**XY air bearing linear motor stage for wafer inspection**

**Who and why**
- Builders of inspection tools need to move a 200 mm wafer under fixed optics.
- One axis scans at even speed while the other steps. Rolling guides wear and shed dust.

**Product**
- A two-axis stage, carried on air films and driven by linear motors.
- Premium: smooth motion matters more than cost.
- 40 stages a year.

**Targets**
- Travel: 200 x 200 mm.
- Payload: 30 kg, including the chuck.
- Continuous acceleration at full payload: 2 m/s² scanning, 1 m/s² stepping.
- Position steps of 0.1 µm or finer.
- Height: 200 mm at most. Everything that moves stays within 750 x 750 mm in plan.
- Mass: 70 kg at most; two people carry it.
- Air: 60 standard l/min at most for the whole stage.
- A runaway at full thrust must stop without damage.
- In transport the axes are locked and withstand 2 g along their travel.

**Must fit**
- Granite table with M6 threads on a 25 mm grid.
- A chuck held by M6 screws.
- Clean dry air at 5.5 bar, in one 4 mm tube per axis. No vacuum line.
- The host's drive: 80 V DC bus, 2.4 A rms a phase, 1 V sine encoder signals divided at least 1,000 times. Its leads end in one DE-9 and one DE-15 D-sub per axis.
- The host's leads and tubes must not move with the stage.

**Environment and service**
- Cleanroom, 15 to 25 °C. No grease or paint.
- Worn cables are changed with the stage in place.

**Maker**
- A precision machine shop. There is no money for injection moulds or casting patterns.
- Skilled fitters are few, so hand fitting is kept to where accurate guiding needs it.

---

## What the brief loads onto each axis

I expect about 11 kg for one floating carriage with its coils, and 40 kg for all that the lower axis moves.

- **Thrust.** Scanning needs (11 + 30) x 2 = 82 N. Stepping needs (40 + 30) x 1 = 70 N. One motor size serves both.
- **Film load.** The lower axis's films carry 70 kg, or 690 N. With the upper carriage 100 mm off centre, 41 kg adds 40 N·m of roll. Over bearing centres 196 mm apart that is 205 N more on one side, 550 N in all.
- **Runaway.** Nothing on air brakes a carriage, so the stops must absorb thrust times free travel and their own stroke.

## Two like axes, one on the other

| Choice | Taken | Rejected, and why |
|---|---|---|
| Layout | Two stacked axes of one design | One carriage floating on the granite: the table's threaded holes, every 25 mm, would pass under the films |
| Film preload | Opposed films round a wing | Vacuum preload: the host has no vacuum line |
| Motor | Ironless coils between two magnet rows | Iron-core motor: it cogs, which spoils an even scan, and pulls on the films |
| Magnet track | Lying flat, 34 mm high | Standing on edge: 90 mm of track on a 12 mm floor is 102 mm an axis, 204 mm for two before any carriage roof |
| Ports | Both axes' ports on the lower tray | Ports on the upper base: the host's leads would travel |

Each axis is 86 mm high. Base and carriage are the same pieces on both, so one set of fixtures serves 80 of each a year.

The carriage is 338 mm long and may move 127.5 mm either way before it meets a bumper. That needs 593 mm; the base with its end plates gives 594.

## Films that hold the carriage from four sides

The base has a T section with wings 240 mm wide and 29 mm thick. The carriage wraps round them, and keepers screwed under its legs close the wrap. Twelve zones, each 118 mm long, work above, below and beside the wings.

The two upper zones on one side have 2 x 43.2 x 118 = 10,200 mm². The 550 N therefore needs a pressure difference of about 0.54 bar, from a supply of 5.5.

Each zone has two 0.15 mm sapphire orifices, 24 an axis. Even choked, one passes about 1.1 l/min at a discharge coefficient of 0.8, so the stage stays near 52 l/min. The films are set at 10 µm. I estimate 9 to 16 µm between no load and 35 kg at the end of travel, because air pressure springs the pieces apart.

Without air the carriage rests on hard anodised ways.

## Thrust in a 12 mm gap

Sixteen pairs of magnets at 30 mm pitch face each other across 12 mm. The potted coils are 10.5 mm thick, which leaves 0.75 mm a side. Six coils of 280 turns, two in parallel a phase, give:

6 x 0.62 T x 0.062 m x 0.88 x 280 x 1.2 A x √2 = 96 N.

Cold loss is 3 x 2.4² x 1.3 Ω = 22 W an axis. It leaves through an aluminium bar into the carriage.

A low bridge joins that bar to the carriage, passing under the edges of the centre cover. The cover therefore stays still and shields the motor along its whole length.

## Stopping 25.8 J

A runaway over 255 mm, pushed on through the bumper's 14 mm, brings 96 x 0.269 = 25.8 J. Each bumper takes 30 J in 14 mm. I size its supports for 2.8 kN.

- **End plate:** its three M6 screws sit 13 mm above the lower edge and the bumper 54 mm. Each screw takes 2,800 x 54 / 13 / 3 = 3.9 kN. An A2-70 screw yields at 9 kN.
- **Bridge:** taking only its narrowest strip, 37.5 x 5 mm over a 126 mm span, gives 75 MPa, where 6061-T6 yields at 240.

## Moving lines, still ports

Each axis has a motor cable, an encoder cable and an air tube, all 4 mm. They roll in a loop between two comb guides. The upper axis's lines first cross the lower travel in a second loop, so all six ports stand on the lower tray.

Cables unplug from a bracket under the upper guide, which is open below. Clamp grooves 3.8 mm deep squeeze the lines and keep pull off the contacts. Air films insulate, so each motor cable also earths its carriage.

## Pieces and how they are made

| Pieces | Material | Process | What it asks |
|---|---|---|---|
| Base, carriage, keeper | 6061-T6 | Mill, relieve, grind, hard anodise, lap; galleries gun-drilled | Straight galleries with plugs; ways open to the lap |
| End plate, bridge, coil bar, cable guides, clamp, hood, readhead bracket, handle | 6061-T6 | Mill from bar or plate, anodise | Round inside corners, open lanes |
| Shipping lock | 6061-T6 | Saw from angle, drill, anodise red | Stock section |
| Cover, access cover, trays, coupling bracket, nameplate | 5052-H32 | Laser; bend where needed; anodise all but the nameplate | One thickness in each piece; inside bend radius equal to it |
| Yoke | S235 steel | Laser, drill, grind, nickel plate | Flat plate |
| Spine | S235 steel | Saw, drill, grind, nickel plate | Ground height sets the gap |
| Coil | Copper winding | Wind on a former | Rounded eye |
| Coil board | FR4 | Circuit board | Tracks clear of the bar |
| Potting | Cast epoxy | Pour under vacuum | Simple block |

Lapping is the only hand fitting to microns, and it is confined to the guiding faces and the joints that set their gap.

**Bought:** magnets, orifices, encoder tape and readhead, limit magnets, bumpers, thermistors, connectors, cable, tube, air fittings, plugs, seals, dowels, standoffs, clips, earth lugs, screws and nuts.

## Order of assembly

1. Fit dowels, scale, magnet track, tray and lower guides to the base.
2. Build the carriage with orifices, readhead, forcer, keepers and upper guide. Slide it on from the end with its air on.
3. Fit one end plate, slide in the cover, and fit the other.
4. Lay and clamp the lines from the carriage back to the panel.
5. Screw the bare upper base to the lower carriage with four M6 and build it up likewise. Square it with its carriage running, before its cover goes in. On either axis the 11 kg carriage could float off an open end and fall: shut its air off once it is on, and run it only between both end plates. One comes off again, with the air shut, for the cover. The handles go on the upper end plates last.

## Check against the brief

- **Travel:** met; limits trip at ±105 mm.
- **Payload 30 kg:** to be tested, with film heights at both ends of travel.
- **Acceleration:** thrust is enough by calculation: 96 / 41 = 2.3 m/s² and 96 / 70 = 1.4 m/s². Scanning leaves 14 N for cable drag, to be measured. Whether the coils bear 2.4 A continuously depends on their temperature test.
- **Position steps:** the encoder resolves 20 µm / 1,000 = 0.02 µm; steps and even scan speed under servo to be tested.
- **Height:** met, 172 mm.
- **Plan:** met, about 640 x 694 mm with parked locks, the handles and bumpers fully pressed.
- **Mass:** about 60 kg by estimate; to be weighed. 40 kg rides above the lower base, which puts the centre of mass about 80 mm up. Grips on the lower end plates' lock threads, 17 mm up, would let the stage roll over in the carriers' hands. The two handles therefore sit on the upper end plates, 131 mm up, each with a 190 mm opening for both hands. At twice the stage's weight each takes 590 N: under 40 MPa in its bar and 1.8 kN on each of its M6 screws, less than half of what an end screw takes in a crash. They are still to be tested under the stage's weight. The lower base then hangs from its keepers, so the stage is carried only with both locks fitted.
- **Air:** about 52 l/min at most by calculation; to be tested.
- **Runaway:** energy is within the bumper's rating; to be tested.
- **Transport, 2 g:** to be tested. 800 N puts about 145 MPa into the lock, below the alloy's 240 MPa yield, but the lock pulls 91 mm off centre, so the dry flanks of the ways must take the yaw.
- **Table, chuck, air and drive connections:** met in size: base holes multiples of 25 mm apart, 4 mm barbs, a DE-9 and a DE-15 an axis. The chuck is drilled to suit the M6 threads. The buyer has yet to confirm the D-subs' gender and pin order.
- **Still leads, cable change in place:** met: the ports stand on the fixed tray, and the cables unplug from below with the axes stacked.
- **Cleanroom and 15 to 25 °C:** no grease or paint; particles and coil temperature to be tested.
- **Cost:** not costed.

These weak spots stay open:

- Only the servo holds position, and a grounded carriage must never be pushed. The buyer must confirm that the tool cuts the drive when air fails.
- Aluminium grows about 4.7 µm per kelvin over 200 mm, so accurate work needs a steadier room than the brief's, or correction by the host: the buyer is to be asked which.
- The cable loops wear; the cable's maker must state their life at a 35 mm bend radius.
- Beyond the rated travel, at the bumpers, the outer films overhang the base's end by 6.5 mm, and further as the bumper gives. Their lift there is to be worked out before the runaway test.
- The lower readhead is set before the upper axis goes on. Resetting it means lifting that off, which the buyer hasn't agreed to yet.

design.py (build123d, millimetres) builds the pieces and their assembly, and ends with product, the parts list, where each made piece names the folder of its shop programs. Its other words: bodies: what moves as one, the first standing still; joins: how the copies of a body hold; joints: a tree, each at 0 in the pose drawn; stops: copies that meet at the end of a range; order: each copy with the way it comes from, and how far; show: about six seconds of the product at work; stands: false if it is held, hung or bolted down; mounted: what a wall, door or bench holds; part_of: the larger machine; carries: the load of its use; yearly: how many are made in a year; spec: the ratings, loads, sizes and flows of such a product; harnesses: wires and cables with their ends, holds and runs, cut to length. Part 1 of 2:

FILE: design.py
"""Stacked XY air bearing stage. Each of the two like axes has a T-section base, a carriage that wraps
round its wings on opposed air films, and an ironless linear motor under the centre cover.
Sizes of an axis: x across (cables at -x), y along the travel, z up from the base's underside."""
from collections import namedtuple

from build123d import *


# Travel and stacking
TRAVEL, STOP = 200, 127.5  # rated travel; middle to bumper
LIMIT = TRAVEL / 2 + 5
X_POSE, Y_POSE = -11, -20  # each carriage from the middle of its base
HEIGHT = 86
SHEET, TRAY_T = 1.9, 2.66  # covers and trays, bent at a radius of one thickness
# Bearing faces are drawn as finished, one air film apart, each carriage matched to its base. They are ground to size,
# hard coated and lapped back to size, which leaves the 0.04 of coat that has grown into the metal.
FILM, COAT = 0.01, 0.08

# Base
BASE_L, BASE_W, FOOT_W = 562, 240, 150
WING_Z, WAY_Z, WAY_EDGE = 31, 60, 0.8
CHANNEL_W, LEDGE_Z = 152, 48
WELL_W, WELL_L, WELL_R, SILL_Z, FLOOR_Z = 110, 520, 9, 20, 12  # motor well
MOUNT_X, MOUNT_Y = 62.5, (75, 175, 250)  # for table holes M6 on a 25 mm grid; the inner four stack the axes

# End plate, cover, nameplate
END_T, LIP_T, END_R = 16, 6, 3.5
END_SHY = 0.5  # the wings lie inside the ways, so that the bearing zones may run over them
END_SCREWS = [(x, 13) for x in (-28, 0, 28)]  # under the nameplate
DOWEL_X, DOWEL_Z, DOWEL_D, DOWEL_L, DOWEL_FIT = 65, 30, 6, 16, 0.02  # tight in the base, free in the plate
COVER_Z, COVER_W, COVER_SKIRT = 66, 110, 4.6
COVER_L = BASE_L + 2 * (END_T - LIP_T) - 0.5
COVER_SEAT = (COVER_Z - SHEET, COVER_W / 2 - 1.5)  # height and half width
COVER_SCREW_X, COVER_SCREW_Y = 41.5, 5
LABEL_W, LABEL_H, LABEL_T, LABEL_R, LABEL_Z = 80, 28, 0.46, 3, 15
# The bumpers are shock absorbers. An unbraked runaway at rated thrust from stop to stop brings 24.5 J and 2200 N.
BUMPER_D, BUMPER_L, BUMPER_Z, BUMPER_IN, STROKE = 14, 80, 54, 10, 14
CRASH = 2800  # newtons, at the bumper's full 30 J

# Shipping lock: an angle that ties the right keeper's rear end to the base's foot at mid travel.
# In service it is parked on an end plate
LOCK_W, LOCK_L, LOCK_T, LOCK_H, LOCK_Z = 31.75, 57.15, 6.35, 18, 17
LOCK_X, LOCK_PARK_X, LOCK_Y, LOCK_PITCH = 16, 26, 34, 28
# Carrying handles, for two hands each, on Y's end plates: the stage's centre of mass, 80 up, hangs below them.
# They stay on, inside the outline of the wings, so that the carriage clears them even with a bumper pressed
HANDLE_X, HANDLE_Z, HANDLE_FOOT, HANDLE_D, HANDLE_GAP, HANDLE_H, HANDLE_EDGE = 105, 45, 20, 50, 35, 18, 2

# Carriage
CAR_L, CAR_W, JOINT_Z = 338, 278, 27
LAND_X, RECESS_Z = 63.5, 84
TUNNEL_W, TUNNEL_Z, POST_Z = 112, 68.7, 62.5  # the tunnel passes 0.5 over the cover screws
LEG_X, SIDE_HOLE_Z = 131.5, 55
M4_X, M4_Y, M5_Y, M6_X, M6_Y = (98, 116), (61, 102.5, 144), (123.5,), 104, (73, 156.5)  # payload holes in each quarter
BRIDGE_SCREWS = [(sx * 70, sy * y) for sx in (-1, 1) for sy in (-1, 1) for y in (52.5, 131)]
LID_X, LID_W, LID_TAIL_W, LID_R, LID_PLAY = -2.5, 135, 68, 5.5, 0.25
LID_Z = RECESS_Z - SHEET
LID_SCREWS = [(x, s * y) for x, y in ((-9, 61), (-121, 27), (-148, 29), (-183, 29)) for s in (-1, 1)]
DUCT_W, DUCT_Z, POCKET_R = 46, 76, 7  # wiring duct
POCKET_X, POCKET_W, POCKET_L = -36.5, 43, 110  # where the readhead's lead is drawn through and clipped
SHAFT_X, SHAFT_Y, SHAFT_W, SHAFT_L = -69.5, 7, 12, 26  # passes the motor's coupling, and keeps its lead off the cover
# A passage, drilled from behind the upper guide and across the pocket, takes the readhead's lead over the tunnel
PASSAGE_Y, PASSAGE_Z, PASSAGE_D, PASSAGE_L = -42, 79, 5, 190
CABLE_D, CLIP_T, CLIP_W, CLIP_REACH = 3.3, 0.8, 7, 6.5  # the leads within the carriage, and their P-clips
DUCT_CLIPS, POCKET_CLIP = ((-86, 5.5), (-118, -3.5)), (-22, PASSAGE_Y - CLIP_REACH)  # motor, readhead; readhead
CLIP_EYE, SCREEN_LUG = (0, CLIP_REACH, 2.5), (-114, 10)

# Air bearings: four zones above the wings, four beside and four below, two jets in each. At 5.5 bar the 24 jets
# pass 24 l/min. Pressure springs the pieces apart, so that from no load to 35 kg at the end of Y the films run at 9 to 16 um.
PAD_Y0, PAD_Y1, TOP_RELIEF, SIDE_RELIEF, RELIEF_R = 42, 160, 0.8, 1.5, 9
JET_X, JET_Y, JET_Z = 98, (64, 138), 45
JET_D, JET_BORE, JET_SUNK = 3.175, 0.15, 0.1  # a shallow pocket keeps the film from hammering
JET_TIGHT, JET_LEAD, JET_FEED, JET_SEAT_L = 0.02, 0.6, 2.3, 4  # a stepped punch sinks each insert from the lapped face
AIR_BAR, GALLERY_Z, INLET_Y, CROSS_Y, FEED_D, BARB_L, BARB_HEX = 5.5, 72, 22, -90, 3.3, 9, 3
RING_SEAT = (6.2, 0.75)  # O-ring 4 x 1 squeezed 25 %

# Keeper: origin on the screw line, in the joint face
KEEPER_T, KEEPER_W, KEEPER_PAD_W = 20.5, 58, 38
KEEPER_OUT = CAR_W / 2 - LEG_X
KEEPER_IN, KEEPER_PAD = KEEPER_OUT - KEEPER_W, WING_Z - FILM - JOINT_Z
KEEPER_SCREW_Y, NOTCH_W, NOTCH_H = range(-150, 151, 60), 10, 6
KEEPER_AIR_X, KEEPER_AIR_Z = -8.5, -16

# Linear motor, commutated from the encoder
POLE, POLES, MAGNET_L, MAGNET_W, MAGNET_T = 30, 16, 65, 25, 5
TRACK_X, TRACK_L, YOKE_W, YOKE_T, SPINE_W, SPINE_H = 48, 500, 90, 6, 12.7, 22
# The rows attract with 3 kN. The track holds that by itself: 2.3 kN on each of a yoke's nine screws into the spine, which bear 6.4.
TRACK_SCREW_Y, SPINE_SCREW_Y = range(-243, 244, 54), range(-216, 217, 54)
MOTOR_X, MOTOR_Z = -1.5, FLOOR_Z + YOKE_T + SPINE_H / 2
TRACK_TOP = FLOOR_Z + 2 * YOKE_T + SPINE_H
COIL_L, COIL_W, COIL_T, COIL_BUILD, COIL_EYE_R = 82, 39, 9.5, 14, 3
COIL_Y = [(k - 2.5) * 4 * POLE / 3 for k in range(6)]  # U V W U V W, three coils to four poles
LEAD_PITCH, LEAD_HOLE = 10, 0.8
TURNS, WIRE, COIL_OHMS, PHASE_AMPS = 280, 0.63, 2.6, 2.4  # in star, two coils in parallel a phase
# 0.62 T on 0.062 m of each coil side, winding factor 0.88: 96 N continuous
THRUST = round(len(COIL_Y) * 0.62 * 0.062 * 0.88 * TURNS * PHASE_AMPS / 2 * 2 ** 0.5)
FORCER_L, FORCER_T, FORCER_ROOT, FORCER_TIP = 246, 10.5, -42.5, 42  # 0.75 clear of each magnet row
BOARD_W, BOARD_T, NTC_Y, NTC = 10.2, 1.6, 8, (2, 1.25, 0.9)
BUS_Y, BUS_W = 2.3, 1.6  # tracks of 70 um copper, 1.4 clear of the bar
BAR_X, BAR_W, BAR_LIP, BAR_WINDOW, BAR_RELIEF = -45.5, 17, 8, (7.5, 30), (1.5, 9)
BAR_SCREW_Y = (-110, -50, 50, 110)
BAR_EARTH, BAR_CLIP, LUG_T, LUG_L, LUG_D = (-10, 19), (7, 14), 0.8, 12, 3.4
BRIDGE_L, BRIDGE_W, BRIDGE_Z, BRIDGE_WEB, BRIDGE_POST, BRIDGE_WAIST = 274, 150, 52.5, 5, 12, 72  # 2.5 off the end plate at full stroke
STRIKER_Y, STRIKER_W, STRIKER_L, STRIKER_H, STRIKER_NOTCH = BASE_L / 2 - BUMPER_L - STOP, 24, 12, 14, 44
BAR_TOP, GROOVE_X = BRIDGE_Z - MOTOR_Z, MOTOR_X + FORCER_ROOT - BOARD_T - BAR_X

# Encoder
SCALE_L, SCALE_W, SCALE_T, RIDE = 290, 6, 0.2, 2.1
HEAD_W, HEAD_L, HEAD_H, HEAD_SEAT, HEAD_SCREW_Y = 10, 35, 13.5, 3, (-6, 6)
HEAD_X = CHANNEL_W / 2 - SCALE_T - RIDE - HEAD_W / 2
# The head lies against a shoulder of its bracket, which hangs on two screws in the carriage's recess.
# Each has 0.3 of play either way, by which ride height and angle are set to the signal, from above, on the running axis.
BRACKET_X, BRACKET_Y, BRACKET_Z, BRACKET_PLAY = 50, 26, 74, 0.3
BRACKET_W, BRACKET_T, TONGUE_W, SHOULDER = 10, 5, 24, 1.5
BRACKET_ROOMS = ((43, -34, 34, BRACKET_Z), (45, -46, -32, 82))  # x from, y from and to, ceiling: for bracket and lead
LIMIT_STRIP, LIMIT_SLOT = (6, 45, 3), (6.2, 50, 2.5)  # each limit stays tripped to the end of the bumper's stroke
LIMIT_Y = LIMIT + LIMIT_STRIP[1] / 2

# Cable guides: x from the carriage's side
GUIDE_W, LANES = 47, ((-37.5, 7), (-28, 6), (-15.5, 5.5))  # middle and width: motor, air, encoder
UPPER_H, ROOF_T = 35.5, 3
FLARE_R, FLARE_L = 100, 17  # the roof curves away where the loops roll out from under it
LOOP_Y, FEED_LOOP_Y = -155, -142  # where a rolling loop leaves its two runs at mid travel
# Free lengths from clamp to clamp, by lane; the loops allow for the bumpers' stroke
LOOP_L, FEED_LOOP_L, CORNER_L = (322, 330, 324), 355, (93, 76, 59)
GUIDE_SCREWS = [(y, -24) for y in (-150, -80)]  # y, and z from the top
GRIP_Y, GRIP_ROOF = -52, 8.5  # seat of the upper clamp
LANE_ENDS = ((-90, ROOF_T), (GRIP_Y, GRIP_ROOF))  # y up to which the roof is so thick
LANE_END_R, JUNCTION_Y, JUNCTION_W, JUNCTION_L = 50, 10, 41, 26
# Behind the clamp the guide is open below: there the flexing cables unplug from a bracket, latches down, with the axes stacked
COUPLINGS = ((-36.5, 14.5), (-14.5, 20.5))  # middle and width of the sockets for Micro-Fit 3.0: motor 2 x 4, encoder 2 x 6
COUPLING_H, COUPLING_L, COUPLING_NOSE, COUPLING_Z, COUPLING_PLAY = 8.5, 17, 7, -13.5, 0.1
ANGLE_Y, ANGLE_W, ANGLE_L, ANGLE_H, ANGLE_R, TUBE_NOTCH = -2, 46, 16, 21.5, 2, (9, 7)  # the bracket
ANGLE_SCREWS = [(x, -10.5) for x in (-39, -12)]
LOWER_Y, LOWER_L, LOWER_H, LOWER_FLOOR, LOWER_CLEAR = -221, 185, 32, 5.5, 2
SHELF_L, STANDOFF_X, STANDOFF_Y, STANDOFF_D, STANDOFF_H, SHORT_STANDOFF_H = 16, -7.5, (60, 150), 4.2, 8, 6
CLAMP_X, CLAMP_L, CLAMP_W, CLAMP_H, CLAMP_PITCH = -25, 44, 10, 6, 36
LINE_D, LINE_GRIP = 4, 3.8  # both cables and the tube; at each clamp a groove squeezes them 5 %
NECK_L = 18  # from the last clamp or clip to the sleeve on a jacket's end
CLAMP_SINK = 2.24 * 3  # head of ISO 10642 M3

# Trays: x from the side of the base's foot. Y's lines cross the X travel in a feed loop, beside X's own and turned about,
# so that both connector panels stand still on X's tray
TRAY_W, TRAY_Y, TRAY_Z, TRAY_R = (CAR_W - FOOT_W) / 2 + GUIDE_W, 288, 0.5, 8
FLANGE_H, TRAY_SCREW_Y, TRAY_SCREW_Z = 20, range(-275, 276, 110), 13
RUN_X, FEED_X, FEED_Y, FEED_SPAN = CLAMP_X + GUIDE_W - TRAY_W, -135, -112, (-220, 120)
# The feed is clamped under a tongue of Y's tray, which shields it from the keeper, and comes up beside the tongue
TRAY_REAR, TONGUE_X, CLAMP_INSET, TRAY_CLAMP_Y = 169, -51, 7, 55
PANELS = ((RUN_X, 220), (FEED_X, -155))  # middle of each axis's lines and of its ports
PANEL_OUT, PANEL_L, PANEL_H, PANEL_R = 35, 108, 26, 3
PORT_PITCH, PORT_Z = 28, 17  # motor, air, encoder: room for plugs 33 wide
DSUB_PITCH, DSUB_FLANGE, DSUB_BACK = 25, 1, 10  # D-sub shell size E, mounted from the front
# A hood shuts in the back of each panel, and its end wall clamps the lines to the tray
HOOD_FRONT, HOOD_BACK, HOOD_H = TRAY_T - PANEL_OUT, 23, PANEL_H - TRAY_T
HOOD_WALL, HOOD_END, HOOD_SCREW_X, HOOD_STEP = 2.5, 8, 19, 3
EARTH_X, EARTH_Y = 16, 24  # an earth post under each hood

# Holes: mouths, direction, drill and its depth, thread and its depth, counterbore and reamer (diameter, depth), countersink
Holes = namedtuple("Holes", "name at along d depth tap thread cbore ream sink", defaults=(0, 0, None, None, 0))
PITCH = {3: 0.5, 4: 0.7, 5: 0.8, 6: 1, BUMPER_D: 1}
CLEAR = {3: 3.4, 4: 4.5, 5: 5.5, 6: 6.6}
UP, DOWN, RIGHT, LEFT, BACK, FRONT = (0, 0, 1), (0, 0, -1), (1, 0, 0), (-1, 0, 0), (0, 1, 0), (0, -1, 0)
SIDES = (-1, 1)
STANDS, HANGS = (Align.CENTER, Align.CENTER, Align.MIN), (Align.CENTER, Align.CENTER, Align.MAX)


def tapped(name, at, along, m, thread, depth=None):
    return Holes(name, at, along, round(m - PITCH[m], 1), depth or thread + 3 * PITCH[m], m, thread)


def quad(x, ys, z):
    """Points mirrored to all four quarters."""
    return [(sx * x, sy * y, z) for sx in SIDES for sy in SIDES for y in ys]


def within(frames, spots):
    return [frame * spot for frame in frames for spot in spots]


def dowel_holes(y, along, fit):
    return Holes("dowels", [(s * DOWEL_X, y, DOWEL_Z) for s in SIDES], along, DOWEL_D - 0.1, 10, ream=(DOWEL_D + fit, 10))


MOUNT_HOLES = Holes("mounting holes", quad(MOUNT_X, MOUNT_Y, LEDGE_Z), DOWN, CLEAR[6], LEDGE_Z, cbore=(11, 13))
TRAY_THREADS = tapped("tray screws", [(-FOOT_W / 2, y, TRAY_Z + TRAY_SCREW_Z) for y in TRAY_SCREW_Y], RIGHT, 4, 10)
DOWEL_SEATS = [dowel_holes(s * BASE_L / 2, (0, -s, 0), -DOWEL_FIT) for s in SIDES]
BASE_HOLES = [
    MOUNT_HOLES, TRAY_THREADS, *DOWEL_SEATS,
    tapped("track screws", [(TRACK_X, y, FLOOR_Z) for y in TRACK_SCREW_Y], DOWN, 5, FLOOR_Z, FLOOR_Z),
    tapped("shipping lock", [(FOOT_W / 2, CAR_L / 2 + LOCK_Y + s * LOCK_PITCH / 2, LOCK_Z) for s in SIDES], LEFT, 6, 12),
    *[tapped("end screws", [(x, s * BASE_L / 2, z) for x, z in END_SCREWS], (0, -s, 0), 6, 13) for s in SIDES]]

END_BORES = Holes("end screws", [(x, END_T, z) for x, z in END_SCREWS], FRONT, CLEAR[6], END_T, cbore=(11, 7))
COVER_THREADS = tapped("cover screws", [(s * COVER_SCREW_X, COVER_SCREW_Y, COVER_Z - SHEET) for s in SIDES], DOWN, 4, 10)
BUMPER_THREAD = Holes("bumper", [(0, 0, BUMPER_Z)], BACK, 0, 0, BUMPER_D, BUMPER_IN + 1.5, (BUMPER_D - PITCH[BUMPER_D], BUMPER_IN + 3.5))
END_HOLES = [END_BORES, COVER_THREADS, BUMPER_THREAD, dowel_holes(0, BACK, DOWEL_FIT),
             tapped("parked lock", [(s * LOCK_PITCH / 2, END_T, LOCK_Z) for s in SIDES], FRONT, 6, END_T, END_T),
             tapped("handle screws", [(s * HANDLE_X, END_T, HANDLE_Z) for s in SIDES], FRONT, 6, END_T, END_T)]
LOCK_BORES = Holes("foot screws", [(LOCK_T, LOCK_Y + s * LOCK_PITCH / 2, 0) for s in SIDES], LEFT, CLEAR[6], LOCK_T)
LOCK_PARK = tapped("parked keeper screw", [(LOCK_PARK_X, LOCK_T, 0)], FRONT, 6, LOCK_T, LOCK_T)
LOCK_HOLES = [LOCK_BORES, LOCK_PARK, Holes("keeper screw", [(LOCK_X, LOCK_T, 0)], FRONT, CLEAR[6], LOCK_T)]
HANDLE_BORES = Holes("handle screws", [(s * HANDLE_X, 0, HANDLE_D) for s in SIDES], DOWN, CLEAR[6], HANDLE_D, cbore=(11, 16))

# Air: inlet, top galleries and cross gallery, links, drops, then the leg galleries and the keepers
GALLERY_L = CAR_L / 2 + JET_Y[1] + 4
JET_SEAT = {"cbore": (3, JET_SEAT_L), "ream": (JET_D - JET_TIGHT, JET_SEAT_L)}
INLET = Holes("inlet port", [(-CAR_W / 2, INLET_Y, GALLERY_Z)], RIGHT, 4.2, 9, 5, 6)
INLET_FEED = Holes("inlet feed", INLET.at, RIGHT, FEED_D, CAR_W / 2 - JET_X)
CROSS_GALLERY = tapped("cross gallery", [(-CAR_W / 2, CROSS_Y, GALLERY_Z)], RIGHT, 4, 6, CAR_W / 2 + JET_X)
GALLERIES = tapped("galleries", [(s * x, CAR_L / 2, z) for s in SIDES for x, z in ((JET_X, GALLERY_Z), (LEG_X, JET_Z))], FRONT, 5, 7, GALLERY_L)
DROPS = tapped("drops", quad(LEG_X, JET_Y[:1], HEIGHT), DOWN, 4, 6, HEIGHT - JOINT_Z)
LINKS = [tapped("links", [(s * CAR_W / 2, t * JET_Y[0], GALLERY_Z) for t in SIDES], (-s, 0, 0), 4, 5.3, CAR_W / 2 - JET_X)
         for s in SIDES]
SIDE_PORTS = [tapped("side ports", [p for p in quad(CAR_W / 2, JET_Y, JET_Z) if p[0] * s > 0], (-s, 0, 0), 4, 5.3, CAR_W / 2 - LEG_X + 2.5)
              for s in SIDES]
SIDE_FEEDS = [Holes("side jets", [p for p in quad(BASE_W / 2 + FILM, JET_Y, JET_Z) if p[0] * s > 0], (s, 0, 0), JET_FEED,
                    LEG_X - BASE_W / 2, **JET_SEAT) for s in SIDES]
TOP_FEEDS = Holes("top jets", quad(JET_X, JET_Y, WAY_Z + FILM), UP, JET_FEED, GALLERY_Z - WAY_Z, **JET_SEAT)
BRIDGE_BORES = Holes("bridge screws", [(x, y, HEIGHT) for x, y in BRIDGE_SCREWS], DOWN, CLEAR[5], HEIGHT - POST_Z, cbore=(10, 12.5))
BRACKET_BORES = Holes("bracket screws", [(BRACKET_X, s * BRACKET_Y, RECESS_Z) for s in SIDES], DOWN, 3 + 2 * BRACKET_PLAY,
                      RECESS_Z - BRACKET_Z, cbore=(6.2, 5))
PASSAGE = Holes("lead passage", [(-CAR_W / 2, PASSAGE_Y, PASSAGE_Z)], RIGHT, PASSAGE_D, PASSAGE_L)
DUCT_THREADS = [tapped("clips and screen lug", [(*p, DUCT_Z) for p in (*DUCT_CLIPS, SCREEN_LUG)], DOWN, 3, 6),
                tapped("pocket clip", [(*POCKET_CLIP, DUCT_Z)], DOWN, 3, DUCT_Z - TUNNEL_Z, DUCT_Z - TUNNEL_Z)]
CARRIAGE_HOLES = [
    CROSS_GALLERY, INLET, INLET_FEED, GALLERIES, DROPS, *LINKS, *SIDE_PORTS, *SIDE_FEEDS, TOP_FEEDS,
    BRIDGE_BORES, BRACKET_BORES, PASSAGE, *DUCT_THREADS,
    tapped("payload M6", quad(M6_X, M6_Y, HEIGHT), DOWN, 6, 10),
    tapped("payload M5", quad(M4_X[0], M5_Y, HEIGHT), DOWN, 5, 7.5, 9),
    tapped("payload M4", [p for x in M4_X for p in quad(x, M4_Y, HEIGHT)], DOWN, 4, 7, 9),
    tapped("stacking M6", quad(MOUNT_Y[0], (MOUNT_X,), HEIGHT), DOWN, 6, 12),
    tapped("lid screws", [(x, y, LID_Z) for x, y in LID_SCREWS[:4]], DOWN, 3, 6),
    tapped("keeper screws", [(s * LEG_X, y, JOINT_Z) for s in SIDES for y in KEEPER_SCREW_Y], UP, 5, 11.8, 13.2),
    tapped("guide screws", [(-CAR_W / 2, y, HEIGHT + z) for y, z in GUIDE_SCREWS], RIGHT, 4, 10),
    tapped("accessory M4", [(CAR_W / 2, s * JET_Y[1], SIDE_HOLE_Z) for s in SIDES], LEFT, 4, 8)]
HEAD_THREADS = tapped("readhead screws", [(HEAD_X - BRACKET_X, y, POST_Z - BRACKET_Z) for y in HEAD_SCREW_Y], UP, 3, 7)
BRACKET_HOLES = [HEAD_THREADS, tapped("bracket screws", [(0, s * BRACKET_Y, 0) for s in SIDES], DOWN, 3, BRACKET_T, BRACKET_T)]

KEEPER_GALLERY = tapped("gallery", [(KEEPER_AIR_X, -CAR_L / 2, KEEPER_AIR_Z)], BACK, 5, 7, GALLERY_L)
KEEPER_LINKS = [tapped("links", [(KEEPER_IN, s * y, KEEPER_AIR_Z) for s in SIDES], RIGHT, 4, 6, x + 3 - KEEPER_IN) for y, x in zip(JET_Y, (0, KEEPER_AIR_X))]
KEEPER_FEEDS = Holes("jets", [(JET_X - LEG_X, s * y, KEEPER_PAD) for s in SIDES for y in JET_Y], DOWN, JET_FEED,
                     KEEPER_PAD - KEEPER_AIR_Z, **JET_SEAT)
KEEPER_LOCK = tapped("shipping lock", [(FOOT_W / 2 + LOCK_X - LEG_X, CAR_L / 2, LOCK_Z - JOINT_Z)], FRONT, 6, 12)
KEEPER_DROPS = Holes("drops", [(0, s * JET_Y[0], 0) for s in SIDES], DOWN, 3, -KEEPER_AIR_Z, cbore=RING_SEAT)
KEEPER_BORES = Holes("keeper screws", [(0, y, 0) for y in KEEPER_SCREW_Y], DOWN, CLEAR[5], KEEPER_T - NOTCH_H)
KEEPER_HOLES = [KEEPER_GALLERY, *KEEPER_LINKS, KEEPER_FEEDS, KEEPER_DROPS, KEEPER_BORES, KEEPER_LOCK]

BAR_BORES = Holes("bar screws", [(BAR_X, y, BRIDGE_WEB) for y in BAR_SCREW_Y], DOWN, CLEAR[4], BRIDGE_WEB)
BRIDGE_H = POST_Z - BRIDGE_Z
BRIDGE_HOLES = [BAR_BORES, tapped("post threads", [(x, y, BRIDGE_H) for x, y in BRIDGE_SCREWS], DOWN, 5, BRIDGE_H, BRIDGE_H)]
WINDOW_THREADS = tapped("earth and clip screws", [(BAR_WINDOW[0] - BAR_W / 2, *p) for p in (BAR_EARTH, BAR_CLIP)], RIGHT, 3,
                        BAR_W - BAR_WINDOW[0], BAR_W - BAR_WINDOW[0])
BAR_HOLES = [WINDOW_THREADS, tapped("bar screws", [(0, y, BAR_TOP) for y in BAR_SCREW_Y], DOWN, 4, 9)]
YOKE_SINKS = Holes("spine screws", [(0, y, 0) for y in SPINE_SCREW_Y], UP, CLEAR[5], YOKE_T, sink=2.24 * 5)
YOKE_HOLES = [YOKE_SINKS, Holes("track screws", [(0, y, YOKE_T) for y in TRACK_SCREW_Y], DOWN, CLEAR[5], YOKE_T)]
SPINE_HOLES = [
    Holes("track screws", [(0, y, SPINE_H) for y in TRACK_SCREW_Y], DOWN, CLEAR[5], SPINE_H),
    *[tapped("spine screws", [(0, y, z) for y in SPINE_SCREW_Y], way, 5, 8, SPINE_H / 2 + 0.5) for z, way in ((SPINE_H, DOWN), (0, UP))]]
UPPER_BORES = Holes("guide screws", [(-GUIDE_W, y, z) for y, z in GUIDE_SCREWS], RIGHT, CLEAR[4], GUIDE_W, cbore=(8, GUIDE_W - 8))
UPPER_HOLES = [
    UPPER_BORES, tapped("lid screws", [(x + CAR_W / 2, y, LID_Z - HEIGHT) for x, y in LID_SCREWS[4:]], DOWN, 3, 6),
    tapped("coupling bracket", [(x, ANGLE_Y + y, LID_Z - HEIGHT) for x, y in ANGLE_SCREWS], DOWN, 3, 6),
    tapped("clamp screws", [(CLAMP_X + s * CLAMP_PITCH / 2, GRIP_Y, -GRIP_ROOF) for s in SIDES], UP, 3, 5)]
LOWER_BORES = Holes("standoff holes", [(STANDOFF_X, y, LOWER_H) for y in STANDOFF_Y], DOWN, CLEAR[3], LOWER_H, cbore=(6.5, 11.5))
LOWER_HOLES = [
    LOWER_BORES, Holes("standoff seats", [(STANDOFF_X, y, 0) for y in STANDOFF_Y], UP, 0, 0, cbore=(5, 6)),
    tapped("clamp screws", [(CLAMP_X + s * CLAMP_PITCH / 2, LOWER_L - SHELF_L / 2, 0) for s in SIDES], UP, 3, LOWER_FLOOR, LOWER_FLOOR)]
CLAMP_SEATS = Holes("standoff seats", [(s * CLAMP_PITCH / 2, 0, 0) for s in SIDES], UP, 0, 0, cbore=(4.5, 3.5))
HOOD_BORES = Holes("screws", quad(HOOD_SCREW_X, [(PANEL_L - HOOD_END) / 2], 0), UP, CLEAR[3], HOOD_H, cbore=(5, 6))

# Places on a tray: its own run, then the feed's
FLIP = Rot(180, 0, 0)
FEED = Pos(RUN_X + FEED_X, FEED_Y) * Rot(0, 0, 180)
GUIDES = within([Pos(), FEED], [Pos(GUIDE_W - TRAY_W, LOWER_Y)])
HOODS = [Pos(*p) for p in PANELS]
EARTH_POSTS = [hood * Pos(EARTH_X, s * EARTH_Y) * Rot(0, 0, 180) for hood, s in zip(HOODS, SIDES)]
STANDOFFS = [*within(GUIDES, [Pos(STANDOFF_X, y) for y in STANDOFF_Y]), *within(HOODS, [Pos(p) for p in HOOD_BORES.at]), *EARTH_POSTS]
TRAY_CLAMPS = [Pos(TONGUE_X + CLAMP_INSET, FOOT_W / 2 - FEED_X) * Rot(0, 0, 90) * FLIP,  # X's tray has only the last
               *[Pos(RUN_X, y, TRAY_T) for y in (TRAY_REAR - CLAMP_INSET, TRAY_CLAMP_Y)]]
CLAMP_STANDOFFS = within(TRAY_CLAMPS, [Pos(x, y, -TRAY_T) for x, y, _ in CLAMP_SEATS.at])
CLAMP_HOLES = [Pos(spot.position.X, spot.position.Y) for spot in CLAMP_STANDOFFS]


def mouths(holes, sunk=0):
    """A place in each hole, so far under its mouth, with z pointing out."""
    way = Vector(holes.along)
    return [Plane(Vector(p) + way * sunk, z_dir=-way).location for p in holes.at]


def drill(table):
    """Cuts a table of holes into the part that is being built."""
    for holes in table:
        with Locations(mouths(holes)):
            for d, depth in ((holes.d, holes.depth), (holes.tap, holes.thread), holes.cbore or (0, 0), holes.ream or (0, 0)):
                if d:
                    Cylinder(d / 2, depth, align=HANGS, mode=Mode.SUBTRACT)
            if holes.sink:
                Cone(0, holes.sink / 2, holes.sink / 2, align=HANGS, mode=Mode.SUBTRACT)


def both_sides(half):
    """An outline from its right half."""
    return [*half, *[(-x, z) for x, z in reversed(half)]]


def base_outline(stock=0):
    with BuildSketch(mode=Mode.PRIVATE) as outline:
        Rectangle(BASE_W + 2 * stock, BASE_L)
        chamfer(outline.vertices(), WAY_EDGE + stock)
    return outline.sketch


def make_base():
    foot, wing, channel, well = FOOT_W / 2, BASE_W / 2, CHANNEL_W / 2, WELL_W / 2
    with BuildPart() as base:
        with BuildSketch(Plane.XZ) as section:
            Polygon(both_sides([(foot, 0), (foot, WING_Z), (wing, WING_Z), (wing, WAY_Z), (channel, WAY_Z),
                                (channel, LEDGE_Z), (well, LEDGE_Z), (well, SILL_Z)]), align=None)
            corners = section.vertices().group_by(Axis.Y)[-1].sort_by(Axis.X)
            chamfer([corners[0], corners[-1]], WAY_EDGE)  # vents the corner between two films
        extrude(amount=BASE_L / 2, both=True)
        with BuildSketch(Plane.YZ) as side:  # chamfers at the ends lead the carriage on
            Rectangle(BASE_L, WAY_Z, align=(Align.CENTER, Align.MIN))
            chamfer(side.vertices().group_by(Axis.Y)[-1], WAY_EDGE)
        extrude(amount=wing, both=True, mode=Mode.INTERSECT)
        extrude(base_outline(), amount=WAY_Z, mode=Mode.INTERSECT)
        with BuildSketch(Plane.XY.offset(FLOOR_Z)):
            RectangleRounded(WELL_W, WELL_L, WELL_R)
        extrude(amount=SILL_Z, mode=Mode.SUBTRACT)
        with BuildSketch(Plane.XY.offset(LEDGE_Z)), Locations([(HEAD_X, s * LIMIT_Y) for s in SIDES]):
            RectangleRounded(*LIMIT_SLOT)
        extrude(amount=-LIMIT_STRIP[2], mode=Mode.SUBTRACT)
        drill(BASE_HOLES)
    return base.part


def end_outline(top, half):
    """The end plate's outline, with a hump of that height and half width and flanks at 45 degrees."""
    wing, under, over = BASE_W / 2 - END_SHY, WING_Z + END_SHY, WAY_Z - END_SHY
    with BuildSketch(mode=Mode.PRIVATE) as outline:
        Polygon(both_sides([(FOOT_W / 2, 0), (FOOT_W / 2, under), (wing, under), (wing, over), (half + top - over, over), (half, top)]),
                align=None)
        fillet([v for v in outline.vertices() if 0 < v.Y < top - 1 and abs(v.X) < wing - 1], END_R)
    return outline.sketch


def make_end_plate():
    lip, seat = end_outline(COVER_Z, COVER_W / 2), end_outline(*COVER_SEAT)
    with BuildPart() as plate:
        with BuildSketch(Plane.XZ.offset(-END_T)):
            add(lip)
        extrude(amount=LIP_T)
        chamfer(plate.faces().sort_by(Axis.Y)[-1].edges(), WAY_EDGE)
        with BuildSketch(Plane.XZ):
            add(seat)
        extrude(amount=LIP_T - END_T)
        drill(END_HOLES)
    return plate.part


def make_shipping_lock():
    with BuildPart() as lock:
        with BuildSketch():
            Rectangle(LOCK_W, LOCK_T, align=Align.MIN)
            Rectangle(LOCK_T, LOCK_L, align=Align.MIN)
        extrude(amount=LOCK_H / 2, both=True)
        drill(LOCK_HOLES)
    return lock.part


def make_handle():  # z points away from the end plate
    with BuildPart() as handle:
        with BuildSketch(Plane.XZ) as outline:
            Rectangle(2 * HANDLE_X + HANDLE_FOOT, HANDLE_D, align=(Align.CENTER, Align.MIN))
            fillet(outline.vertices().group_by(Axis.Y)[-1], END_R)
            RectangleRounded(2 * HANDLE_X - HANDLE_FOOT, 2 * HANDLE_GAP, POCKET_R, mode=Mode.SUBTRACT)
        extrude(amount=HANDLE_H / 2, both=True)
        faces = handle.faces().sort_by(Axis.Y)
        chamfer(faces[0].edges() + faces[-1].edges(), HANDLE_EDGE)
        drill([HANDLE_BORES])
    return handle.part


def make_carriage():
    leg, side = BASE_W / 2 + FILM, CAR_W / 2
    with BuildPart() as carriage:
        with BuildSketch(Plane.XZ):
            Polygon(both_sides([(TUNNEL_W / 2, TUNNEL_Z), (TUNNEL_W / 2 + TUNNEL_Z - POST_Z, POST_Z), (CHANNEL_W / 2, POST_Z),
                                (CHANNEL_W / 2, WAY_Z + FILM), (leg, WAY_Z + FILM), (leg, JOINT_Z), (side, JOINT_Z),
                                (side, HEIGHT), (LAND_X, HEIGHT), (LAND_X, RECESS_Z)]), align=None)
        extrude(amount=CAR_L / 2, both=True)
        with BuildSketch(Plane.XY.offset(WAY_Z + TOP_RELIEF)):  # reliefs part the bearing zones
            with GridLocations(1, PAD_Y0 + PAD_Y1, 1, 3):
                RectangleRounded(BASE_W + 2 * SIDE_RELIEF, 2 * PAD_Y0, RELIEF_R)
        extrude(amount=-WAY_Z, mode=Mode.SUBTRACT)
        with BuildSketch(Plane.XY.offset(LID_Z)):
            lid_outline(0)
        extrude(amount=HEIGHT, mode=Mode.SUBTRACT)
        with BuildSketch(Plane.XY.offset(DUCT_Z)):
            with Locations((POCKET_X, 0)):
                RectangleRounded(POCKET_W, POCKET_L, POCKET_R)
                Rectangle(side, DUCT_W, align=(Align.MAX, Align.CENTER))
        extrude(amount=HEIGHT, mode=Mode.SUBTRACT)
        with BuildSketch():
            with Locations((SHAFT_X, SHAFT_Y)):
                RectangleRounded(SHAFT_W, SHAFT_L, LID_R)
        extrude(amount=HEIGHT, mode=Mode.SUBTRACT)
        for x, y0, y1, ceiling in BRACKET_ROOMS:
            with BuildSketch(), Locations((x, y0)):
                RectangleRounded(CHANNEL_W / 2 - x, y1 - y0, LID_R, align=Align.MIN)
            extrude(amount=ceiling, mode=Mode.SUBTRACT)
        drill(CARRIAGE_HOLES)
    return carriage.part


def make_readhead_bracket():
    reach, drop = HEAD_X + HEAD_W / 2 - BRACKET_X, BRACKET_Z - POST_Z
    with BuildPart() as bracket:
        with BuildSketch() as outline:
            Rectangle(BRACKET_W, 2 * BRACKET_Y + BRACKET_W)
            Rectangle(reach, TONGUE_W, align=(Align.MIN, Align.CENTER))
            fillet(outline.vertices().sort_by_distance((BRACKET_W / 2, 0))[:2], LID_R)
        extrude(amount=-BRACKET_T)
        with Locations((reach - HEAD_W / 2, 0)):
            Box(HEAD_W, TONGUE_W, drop, align=HANGS)
        with Locations((reach - HEAD_W - SHOULDER / 2, 0)):
            Box(SHOULDER, TONGUE_W, drop + SHOULDER, align=HANGS)
        drill(BRACKET_HOLES)
    return bracket.part


def lid_outline(play):
    """Draws the T of the access cover into the open sketch."""
    with Locations(((LID_X - LAND_X) / 2, 0)):
        RectangleRounded(LAND_X + LID_X - 2 * play, LID_W - 2 * play, LID_R - play)
    with Locations((-CAR_W / 2 - GUIDE_W, 0)):
        Rectangle(CAR_W / 2, LID_TAIL_W - 2 * play, align=(Align.MIN, Align.CENTER))


def make_access_cover():
    with BuildPart() as lid:
        with BuildSketch():
            lid_outline(LID_PLAY)
            with Locations(LID_SCREWS):
                Circle(CLEAR[3] / 2, mode=Mode.SUBTRACT)
        extrude(amount=SHEET)
    return lid.part


def make_keeper():
    with BuildPart() as keeper:
        with Locations((KEEPER_IN + KEEPER_W / 2, 0)):
            Box(KEEPER_W, CAR_L, KEEPER_T, align=HANGS)
        with Locations((KEEPER_IN + KEEPER_PAD_W / 2, 0)), GridLocations(1, PAD_Y0 + PAD_Y1, 1, 2):
            Box(KEEPER_PAD_W, PAD_Y1 - PAD_Y0, KEEPER_PAD, align=STANDS)
        chamfer(keeper.edges().filter_by(Axis.X).group_by(Axis.Z)[-1], WAY_EDGE)  # leads the pads under the wing
        with BuildSketch(Plane.XY.offset(-KEEPER_T)):
            with Locations([(NOTCH_W / 2, y) for y in KEEPER_SCREW_Y]):
                SlotCenterToCenter(NOTCH_W, NOTCH_W)
        extrude(amount=NOTCH_H, mode=Mode.SUBTRACT)
        drill(KEEPER_HOLES)
    return keeper.part


def make_bridge():  # carries the forcer under the cover
    with BuildPart() as bridge:
        with BuildSketch():
            Rectangle(BRIDGE_W, BRIDGE_L)
            with GridLocations(2 * BRIDGE_WAIST, 1, 2, 1):
                RectangleRounded(BRIDGE_WAIST, BRIDGE_WAIST, POCKET_R, mode=Mode.SUBTRACT)
            with GridLocations(1, 2 * STRIKER_Y + BUMPER_L, 1, 2):
                RectangleRounded(STRIKER_NOTCH, BUMPER_L, POCKET_R, mode=Mode.SUBTRACT)
        extrude(amount=BRIDGE_H)
        with Locations((0, 0, BRIDGE_WEB)):
            Box(BRIDGE_W - 2 * BRIDGE_POST, BRIDGE_L, BRIDGE_H, align=STANDS, mode=Mode.SUBTRACT)
        with Locations((0, 0, BUMPER_Z - BRIDGE_Z)), GridLocations(1, 2 * STRIKER_Y - STRIKER_L, 1, 2):
            Box(STRIKER_W, STRIKER_L, STRIKER_H)  # takes the bumper's whole face
        drill(BRIDGE_HOLES)
    return bridge.part


def bent_section(outside, thickness):
    """Draws a strip of bent sheet into the open sketch; its outer face turns left at each corner."""
    with BuildLine() as line:
        FilletPolyline(outside, radius=2 * thickness)
        offset(amount=thickness, side=Side.LEFT)
    make_face(line.edges())


def make_cover():
    with BuildPart() as cover:
        with BuildSketch(Plane.XZ):
            bent_section(both_sides([(COVER_W / 2 + COVER_SKIRT, -COVER_SKIRT), (COVER_W / 2, 0)]), SHEET)
        extrude(amount=COVER_L / 2, both=True)
        with GridLocations(2 * COVER_SCREW_X, BASE_L + 2 * COVER_SCREW_Y, 2, 2):
            Hole(CLEAR[4] / 2)
    return cover.part


def panel_cutouts():
    """Openings for two D-sub connectors and the air bulkhead, from the panel's middle and foot."""
    with BuildSketch(mode=Mode.PRIVATE) as cutouts:
        with Locations([(s * PORT_PITCH, PORT_Z) for s in SIDES]):
            RectangleRounded(20, 11.4, 2)
            SlotCenterToCenter(DSUB_PITCH, 3.2)
        with Locations((0, PORT_Z)):
            Circle(5.3 / 2)
    return cutouts.sketch


def tray_floor():
    """Floor and flange of the tray that is being built."""
    with BuildSketch(Plane.XZ, mode=Mode.PRIVATE) as section:
        bent_section([(-TRAY_W, 0), (0, 0), (0, FLANGE_H)], TRAY_T)
    floor = extrude(section.sketch, amount=TRAY_Y, both=True)
    fillet(floor.edges().filter_by(Axis.Z).group_by(Axis.X)[0], TRAY_R)
    drill([Holes("tray screws", [(0, y, TRAY_SCREW_Z) for y in TRAY_SCREW_Y], LEFT, CLEAR[4], TRAY_T)])


def tray_notch():
    """The corner of Y's tray through which the feed comes up."""
    with BuildSketch(mode=Mode.PRIVATE) as notch:
        out, rear = -TRAY_W - TRAY_R, TRAY_Y + TRAY_R
        corners = [(-TRAY_W, TRAY_REAR), (TONGUE_X, TRAY_REAR), (TONGUE_X, TRAY_Y)]
        Polygon((-TRAY_W, 0), *corners, (0, TRAY_Y), (0, rear), (out, rear), (out, 0), align=None)
        fillet([notch.vertices().sort_by_distance(corner)[0] for corner in corners], PANEL_R)
    return notch.sketch


def make_tray():
    with BuildPart() as tray:
        tray_floor()
        extrude(tray_notch(), amount=TRAY_T, mode=Mode.SUBTRACT)
        with Locations(STANDOFFS[:2] + CLAMP_HOLES):
            Hole(STANDOFF_D / 2)
    return tray.part


def make_panel_tray():
    cutouts = panel_cutouts()
    with BuildPart() as tray:
        tray_floor()
        with Locations((-TRAY_W - GUIDE_W, FEED_SPAN[0])):
            Box(GUIDE_W, FEED_SPAN[1] - FEED_SPAN[0], TRAY_T, align=Align.MIN)
        fillet(tray.edges().filter_by(Axis.Z).group_by(Axis.X)[0], TRAY_R)
        for x, y in PANELS:
            with BuildSketch(Plane.XZ.offset(-y)):
                bent_section([(x - PANEL_OUT, PANEL_H), (x - PANEL_OUT, 0), (x, 0)], TRAY_T)
            extrude(amount=PANEL_L / 2, both=True)
            with BuildSketch(Plane.YZ.offset(x - PANEL_OUT)), Locations((y, 0)):
                add(cutouts)
            extrude(amount=TRAY_T, mode=Mode.SUBTRACT)
        fillet(tray.edges().filter_by(Axis.X).group_by(Axis.Z)[-1], PANEL_R)
        with Locations(STANDOFFS + CLAMP_HOLES[-2:]):
            Hole(STANDOFF_D / 2)
    return tray.part


def jaw():
    """Three grooves, in line with the lanes, in which the cables and the tube are squeezed."""
    with BuildSketch(Plane.XZ, mode=Mode.PRIVATE) as grooves:
        with Locations([(x - CLAMP_X, 0) for x, _ in LANES]):
            SlotOverall(2 * LINE_GRIP, LINE_D, rotation=90)
    return grooves.sketch


def make_hood():
    width, from_front = HOOD_BACK - HOOD_FRONT, (Align.MIN, Align.CENTER, Align.MIN)
    with BuildPart() as hood:
        with Locations((HOOD_FRONT, 0)):
            Box(width, PANEL_L, HOOD_H, align=from_front)
            Box(HOOD_STEP, PANEL_L, HOOD_STEP, align=from_front, mode=Mode.SUBTRACT)  # clears the panel's bend
        with BuildSketch(), Locations((HOOD_FRONT, 0)):
            RectangleRounded(2 * (width - HOOD_WALL), PANEL_L - 2 * HOOD_END, POCKET_R)
        extrude(amount=HOOD_H - HOOD_WALL, mode=Mode.SUBTRACT)
        for turn in (0, 180):  # X's lines leave by the front wall, Y's by the rear
            extrude(Rot(0, 0, turn) * jaw(), amount=PANEL_L, mode=Mode.SUBTRACT)
        drill([HOOD_BORES])
    return hood.part


def make_upper_guide():
    with BuildPart() as guide:
        with Locations((0, -CAR_L / 2)):
            Box(GUIDE_W, (CAR_L + LID_TAIL_W) / 2, UPPER_H, align=(Align.MAX, Align.MIN, Align.MAX))
        Box(2 * GUIDE_W, LID_TAIL_W, HEIGHT - LID_Z, align=HANGS, mode=Mode.SUBTRACT)
        with BuildSketch(), Locations((0, JUNCTION_Y)):
            RectangleRounded(2 * JUNCTION_W, JUNCTION_L, POCKET_R)
        extrude(amount=-GRIP_ROOF, mode=Mode.SUBTRACT)
        for x, width in LANES:
            with BuildSketch(Plane.YZ.offset(x)):
                with Locations([(y - CAR_L / 2, -roof - LANE_END_R) for y, roof in LANE_ENDS]):
                    SlotCenterToCenter(CAR_L, 2 * LANE_END_R)
                with Locations((-CAR_L / 2, -ROOF_T)):
                    Rectangle(2 * FLARE_L, 2 * ROOF_T)
                    with Locations((FLARE_L, FLARE_R)):
                        Circle(FLARE_R, mode=Mode.SUBTRACT)
            extrude(amount=width / 2, both=True, mode=Mode.SUBTRACT)
        with Locations((0, GRIP_Y - SHELF_L / 2, -GRIP_ROOF)):
            Box(GUIDE_W, CAR_L, UPPER_H, align=(Align.MAX, Align.MIN, Align.MAX), mode=Mode.SUBTRACT)
        drill(UPPER_HOLES)
    return guide.part


def make_lower_guide():
    with BuildPart() as guide:
        with Locations((-GUIDE_W, 0)):
            Box(GUIDE_W - LOWER_CLEAR, LOWER_L, LOWER_FLOOR, align=Align.MIN)
            Box(GUIDE_W - LOWER_CLEAR, LOWER_L - SHELF_L, LOWER_H, align=Align.MIN)
        for x, width in LANES:
            with Locations((x, LOWER_L / 2, LOWER_FLOOR)):
                Box(width, LOWER_L, LOWER_H, align=STANDS, mode=Mode.SUBTRACT)
        drill(LOWER_HOLES)
    return guide.part


def make_cable_clamp():
    with BuildPart() as clamp:
        Box(CLAMP_L, CLAMP_W, CLAMP_H, align=STANDS)
        extrude(jaw(), amount=CLAMP_W, both=True, mode=Mode.SUBTRACT)
        with Locations((0, 0, CLAMP_H)), GridLocations(CLAMP_PITCH, 1, 2, 1):
            CounterSinkHole(CLEAR[3] / 2, CLAMP_SINK / 2, counter_sink_angle=90)
        drill([CLAMP_SEATS])
    return clamp.part


def coupling_cutouts():
    """Openings for the two sockets, from the bracket's top."""
    with BuildSketch(mode=Mode.PRIVATE) as cutouts:
        for x, width in COUPLINGS:
            with Locations((x, COUPLING_Z)):
                Rectangle(width + 2 * COUPLING_PLAY, COUPLING_H + 2 * COUPLING_PLAY)
    return cutouts.sketch


def make_coupling_bracket():
    cutouts = coupling_cutouts()
    with BuildPart() as bracket:
        with BuildSketch(Plane.YZ.offset(-GUIDE_W / 2)):
            bent_section([(0, -ANGLE_H), (0, 0), (-ANGLE_L, 0)], SHEET)
        extrude(amount=ANGLE_W / 2, both=True)
        fillet(bracket.edges().filter_by(Axis.Y).group_by(Axis.Z)[0] + bracket.edges().filter_by(Axis.Z).group_by(Axis.Y)[0], ANGLE_R)
        with BuildSketch(Plane.XZ):
            add(cutouts)
        extrude(amount=SHEET, mode=Mode.SUBTRACT)
        with Locations((LANES[1][0], 0)):
            Box(TUBE_NOTCH[0], 2 * ANGLE_L, TUBE_NOTCH[1], align=HANGS, mode=Mode.SUBTRACT)
        with Locations(ANGLE_SCREWS):
            Hole(CLEAR[3] / 2)
    return bracket.part


def make_nameplate():
    with BuildPart() as label:
        with BuildSketch():
            RectangleRounded(LABEL_W, LABEL_H, LABEL_R)
        extrude(amount=LABEL_T)
    return label.part


def make_yoke():
    with BuildPart() as yoke:
        with Locations(((SPINE_W - YOKE_W) / 2, 0)):
            Box(YOKE_W, TRACK_L, YOKE_T, align=STANDS)
        drill(YOKE_HOLES)
    return yoke.part


def make_spine():
    with BuildPart() as spine:
        Box(SPINE_W, TRACK_L, SPINE_H, align=STANDS)
        drill(SPINE_HOLES)
    return spine.part


def make_coil():
    with BuildPart() as coil:
        with BuildSketch():
            RectangleRounded(COIL_L, COIL_W, COIL_EYE_R + COIL_BUILD)
            RectangleRounded(COIL_L - 2 * COIL_BUILD, COIL_W - 2 * COIL_BUILD, COIL_EYE_R, mode=Mode.SUBTRACT)
        extrude(amount=COIL_T / 2, both=True)
        with BuildSketch(Plane.YZ.offset(FORCER_ROOT - BOARD_T)):  # start and finish leads
            with GridLocations(LEAD_PITCH, 1, 2, 1):
                Circle(WIRE / 2)
        extrude(amount=COIL_BUILD)
    return coil.part


def make_coil_board():  # joins the coils in star
    with BuildPart() as board:
        Box(FORCER_L, BOARD_W, BOARD_T, align=STANDS)
        with Locations([(y, 0) for y in COIL_Y]), GridLocations(LEAD_PITCH, 1, 2, 1):
            Hole(LEAD_HOLE / 2)
    return board.part


def make_potting():
    coil = make_coil()
    with BuildPart() as potting:
        with Locations(((FORCER_ROOT + FORCER_TIP) / 2, 0)):
            Box(FORCER_TIP - FORCER_ROOT, FORCER_L, FORCER_T)
        with Locations([(0, y) for y in COIL_Y]):
            add(coil, mode=Mode.SUBTRACT)
        with Locations(Plane.YZ.offset(FORCER_ROOT)), Locations((NTC_Y, 0)):
            Box(*NTC, align=STANDS, mode=Mode.SUBTRACT)
    return potting.part


def make_coil_bar():
    with BuildPart() as bar:
        with Locations((0, 0, -BAR_LIP)):
            Box(BAR_W, FORCER_L, BAR_TOP + BAR_LIP, align=STANDS)
        with Locations((GROOVE_X + BAR_W / 2, 0)):
            Box(BAR_W, FORCER_L, FORCER_T, mode=Mode.SUBTRACT)
        with Locations((GROOVE_X, 0)):  # keeps tracks and solder joints off the metal
            Box(2 * BAR_RELIEF[0], FORCER_L, BAR_RELIEF[1], mode=Mode.SUBTRACT)
        with Locations(((BAR_WINDOW[0] - BAR_W) / 2, 0)):  # bares the cable pads, and leaves the board's ledges whole
            Box(*BAR_WINDOW, HEIGHT, mode=Mode.SUBTRACT)
        drill(BAR_HOLES)
    return bar.part


# Bought parts. Every screw but the earth and lock screws is fitted with medium thread locker
CAP = {3: (5.5, 2.5), 4: (7, 3), 5: (8.5, 4), 6: (10, 5)}  # ISO 4762 head and key
SMALL_KEY = {3: 2, 4: 2.5, 5: 3}


def hexagon(across_flats, z, height, mode=Mode.ADD):
    """A hexagon prism on the part that is being built."""
    with BuildSketch(Plane.XY.offset(z), mode=Mode.PRIVATE) as flats:
        RegularPolygon(across_flats / 2, 6, major_radius=False)
    extrude(flats.sketch, amount=height, mode=mode)


def make_cap_screw(d, length):
    with BuildPart() as screw:
        Cylinder(CAP[d][0] / 2, d, align=STANDS)
        chamfer(screw.edges().sort_by(Axis.Z)[-1], d / 10)
        Cylinder(d / 2, length, align=HANGS)
        hexagon(CAP[d][1], d, -d / 2, Mode.SUBTRACT)
    return screw.part


def make_button_screw(d, length):
    with BuildPart() as screw:
        Cylinder(0.95 * d, 0.55 * d, align=STANDS)
        fillet(screw.edges().sort_by(Axis.Z)[-1], 0.5 * d)
        Cylinder(d / 2, length, align=HANGS)
        hexagon(SMALL_KEY[d], 0.55 * d, -d / 3, Mode.SUBTRACT)
    return screw.part


def make_countersunk_screw(d, length):
    with BuildPart() as screw:
        Cone(d / 2, 1.12 * d, 0.62 * d, align=HANGS)
        Cylinder(d / 2, length, align=HANGS)
        hexagon(SMALL_KEY[d], 0, -d / 3, Mode.SUBTRACT)
    return screw.part


def make_plug(d, length):  # set screw, fitted with thread sealant
    with BuildPart() as plug:
        Cylinder(d / 2, length, align=HANGS)
        hexagon(d / 2, 0, -0.4 * length, Mode.SUBTRACT)
    return plug.part


def make_nut(d, across_flats, height):
    with BuildPart() as nut:
        hexagon(across_flats, 0, height)
        Hole(d / 2)
    return nut.part


def make_standoff(height):
    with BuildPart() as standoff:
        Cylinder(STANDOFF_D / 2, height, align=STANDS)
        Hole(3 / 2)
    return standoff.part


def make_o_ring():  # drawn round, as before it is squeezed
    with BuildPart() as ring:
        Torus(2.5, 0.5)
    return ring.part

def make_orifice():
    with BuildPart() as orifice:
        Cylinder(JET_D / 2, JET_D, align=HANGS)
        back = orifice.faces().sort_by(Axis.Z)[0]
        chamfer(back.edges(), 0.12, JET_LEAD, reference=back)
        Hole(JET_BORE / 2)
        with Locations((0, 0, -0.5)):
            Cylinder(1, JET_D, align=HANGS, mode=Mode.SUBTRACT)
    return orifice.part


def make_barb(thread, second_barb=0):
    """M5 fitting for tube of 4 mm outside diameter; a bulkhead has a second barb beyond its thread."""
    with BuildPart() as barb:
        hexagon(8, 0, BARB_HEX)
        Cylinder(1.5, BARB_L, align=STANDS)
        Cylinder(2.5, thread, align=HANGS)
        Cylinder(1.5, thread + second_barb, align=HANGS)
        Hole(1)
    return barb.part


def make_bumper():  # one piece with its rod out
    with BuildPart() as bumper:
        Cylinder(BUMPER_D / 2, BUMPER_IN, align=HANGS)
        Cylinder(BUMPER_D / 2, BUMPER_L - STROKE - 6, align=STANDS)
        Cylinder(2, BUMPER_L, align=STANDS)
        with Locations((0, 0, BUMPER_L)):
            Cylinder(5, 6, align=HANGS)
        with Locations((0, 0, BUMPER_L - STROKE - 6)), GridLocations(BUMPER_D + 12, 1, 2, 1):
            Box(BUMPER_D, BUMPER_D, 6, align=HANGS, mode=Mode.SUBTRACT)  # spanner flats
    return bumper.part


def make_block(length, width, height):
    with BuildPart() as block:
        Box(length, width, height)
    return block.part


def make_dowel():
    with BuildPart() as dowel:
        Cylinder(DOWEL_D / 2, DOWEL_L, align=STANDS)
        chamfer(dowel.edges().filter_by(GeomType.CIRCLE), DOWEL_D / 10)
    return dowel.part


def make_clip():
    with BuildPart() as clip:
        Cylinder(CLIP_W / 2, 2 * CLIP_T, align=STANDS)
        Box(CLIP_W, CLIP_REACH, 2 * CLIP_T, align=(Align.CENTER, Align.MIN, Align.MIN))
        Hole(3.2 / 2)
        with Locations(Location(CLIP_EYE, (0, 90, 0))):
            Cylinder(CABLE_D / 2 + CLIP_T, CLIP_W)
            Hole(CABLE_D / 2)
    return clip.part


def make_readhead():
    with BuildPart() as head:
        Box(HEAD_W, HEAD_L, HEAD_H, align=HANGS)
        drill([Holes("screws", [(0, y, -HEAD_H) for y in HEAD_SCREW_Y], UP, CLEAR[3], HEAD_H, cbore=(6.5, HEAD_SEAT))])
    return head.part


def make_connector():
    with BuildPart() as connector:
        Box(30.8, 12.5, DSUB_FLANGE, align=STANDS)
        with BuildSketch():
            RectangleRounded(19.3, 10.7, 2.5)  # keeps the jack nuts from turning
        extrude(amount=-DSUB_BACK)
        with BuildSketch(Plane.XY.offset(DSUB_FLANGE)) as shell:
            Trapezoid(17.8, 8.4, 80)
            fillet(shell.vertices(), 2.5)
        extrude(amount=6)
        with GridLocations(DSUB_PITCH, 1, 2, 1):
            Hole(3.1 / 2)
    return connector.part


def make_coupling(width):
    """Panel socket, mouth toward -y: its flange lies behind the bracket, and a barb on each side wall catches in front."""
    wall, depth, barb, catch = 0.7, 6.5, 0.6, -SHEET - COUPLING_PLAY
    with BuildPart() as coupling:
        with BuildSketch():
            Polygon(both_sides([(width / 2 + x, y) for x, y in (
                (0, -COUPLING_NOSE), (barb, catch), (0, catch), (0, 0), (1.5, 0), (1.5, 1.5), (0, 1.5), (0, COUPLING_L - COUPLING_NOSE))]), align=None)
        extrude(amount=COUPLING_H / 2, both=True)
        with Locations((0, -COUPLING_NOSE)):
            Box(width - 2 * wall, 2 * depth, COUPLING_H - 2 * wall, mode=Mode.SUBTRACT)
    return coupling.part


def make_jack_screw():
    with BuildPart() as jack:
        hexagon(5, 0, 6)
        Cylinder(1.5, 8, align=HANGS)
        with Locations((0, 0, 6)):
            Hole(1.4, 4.5)
    return jack.part
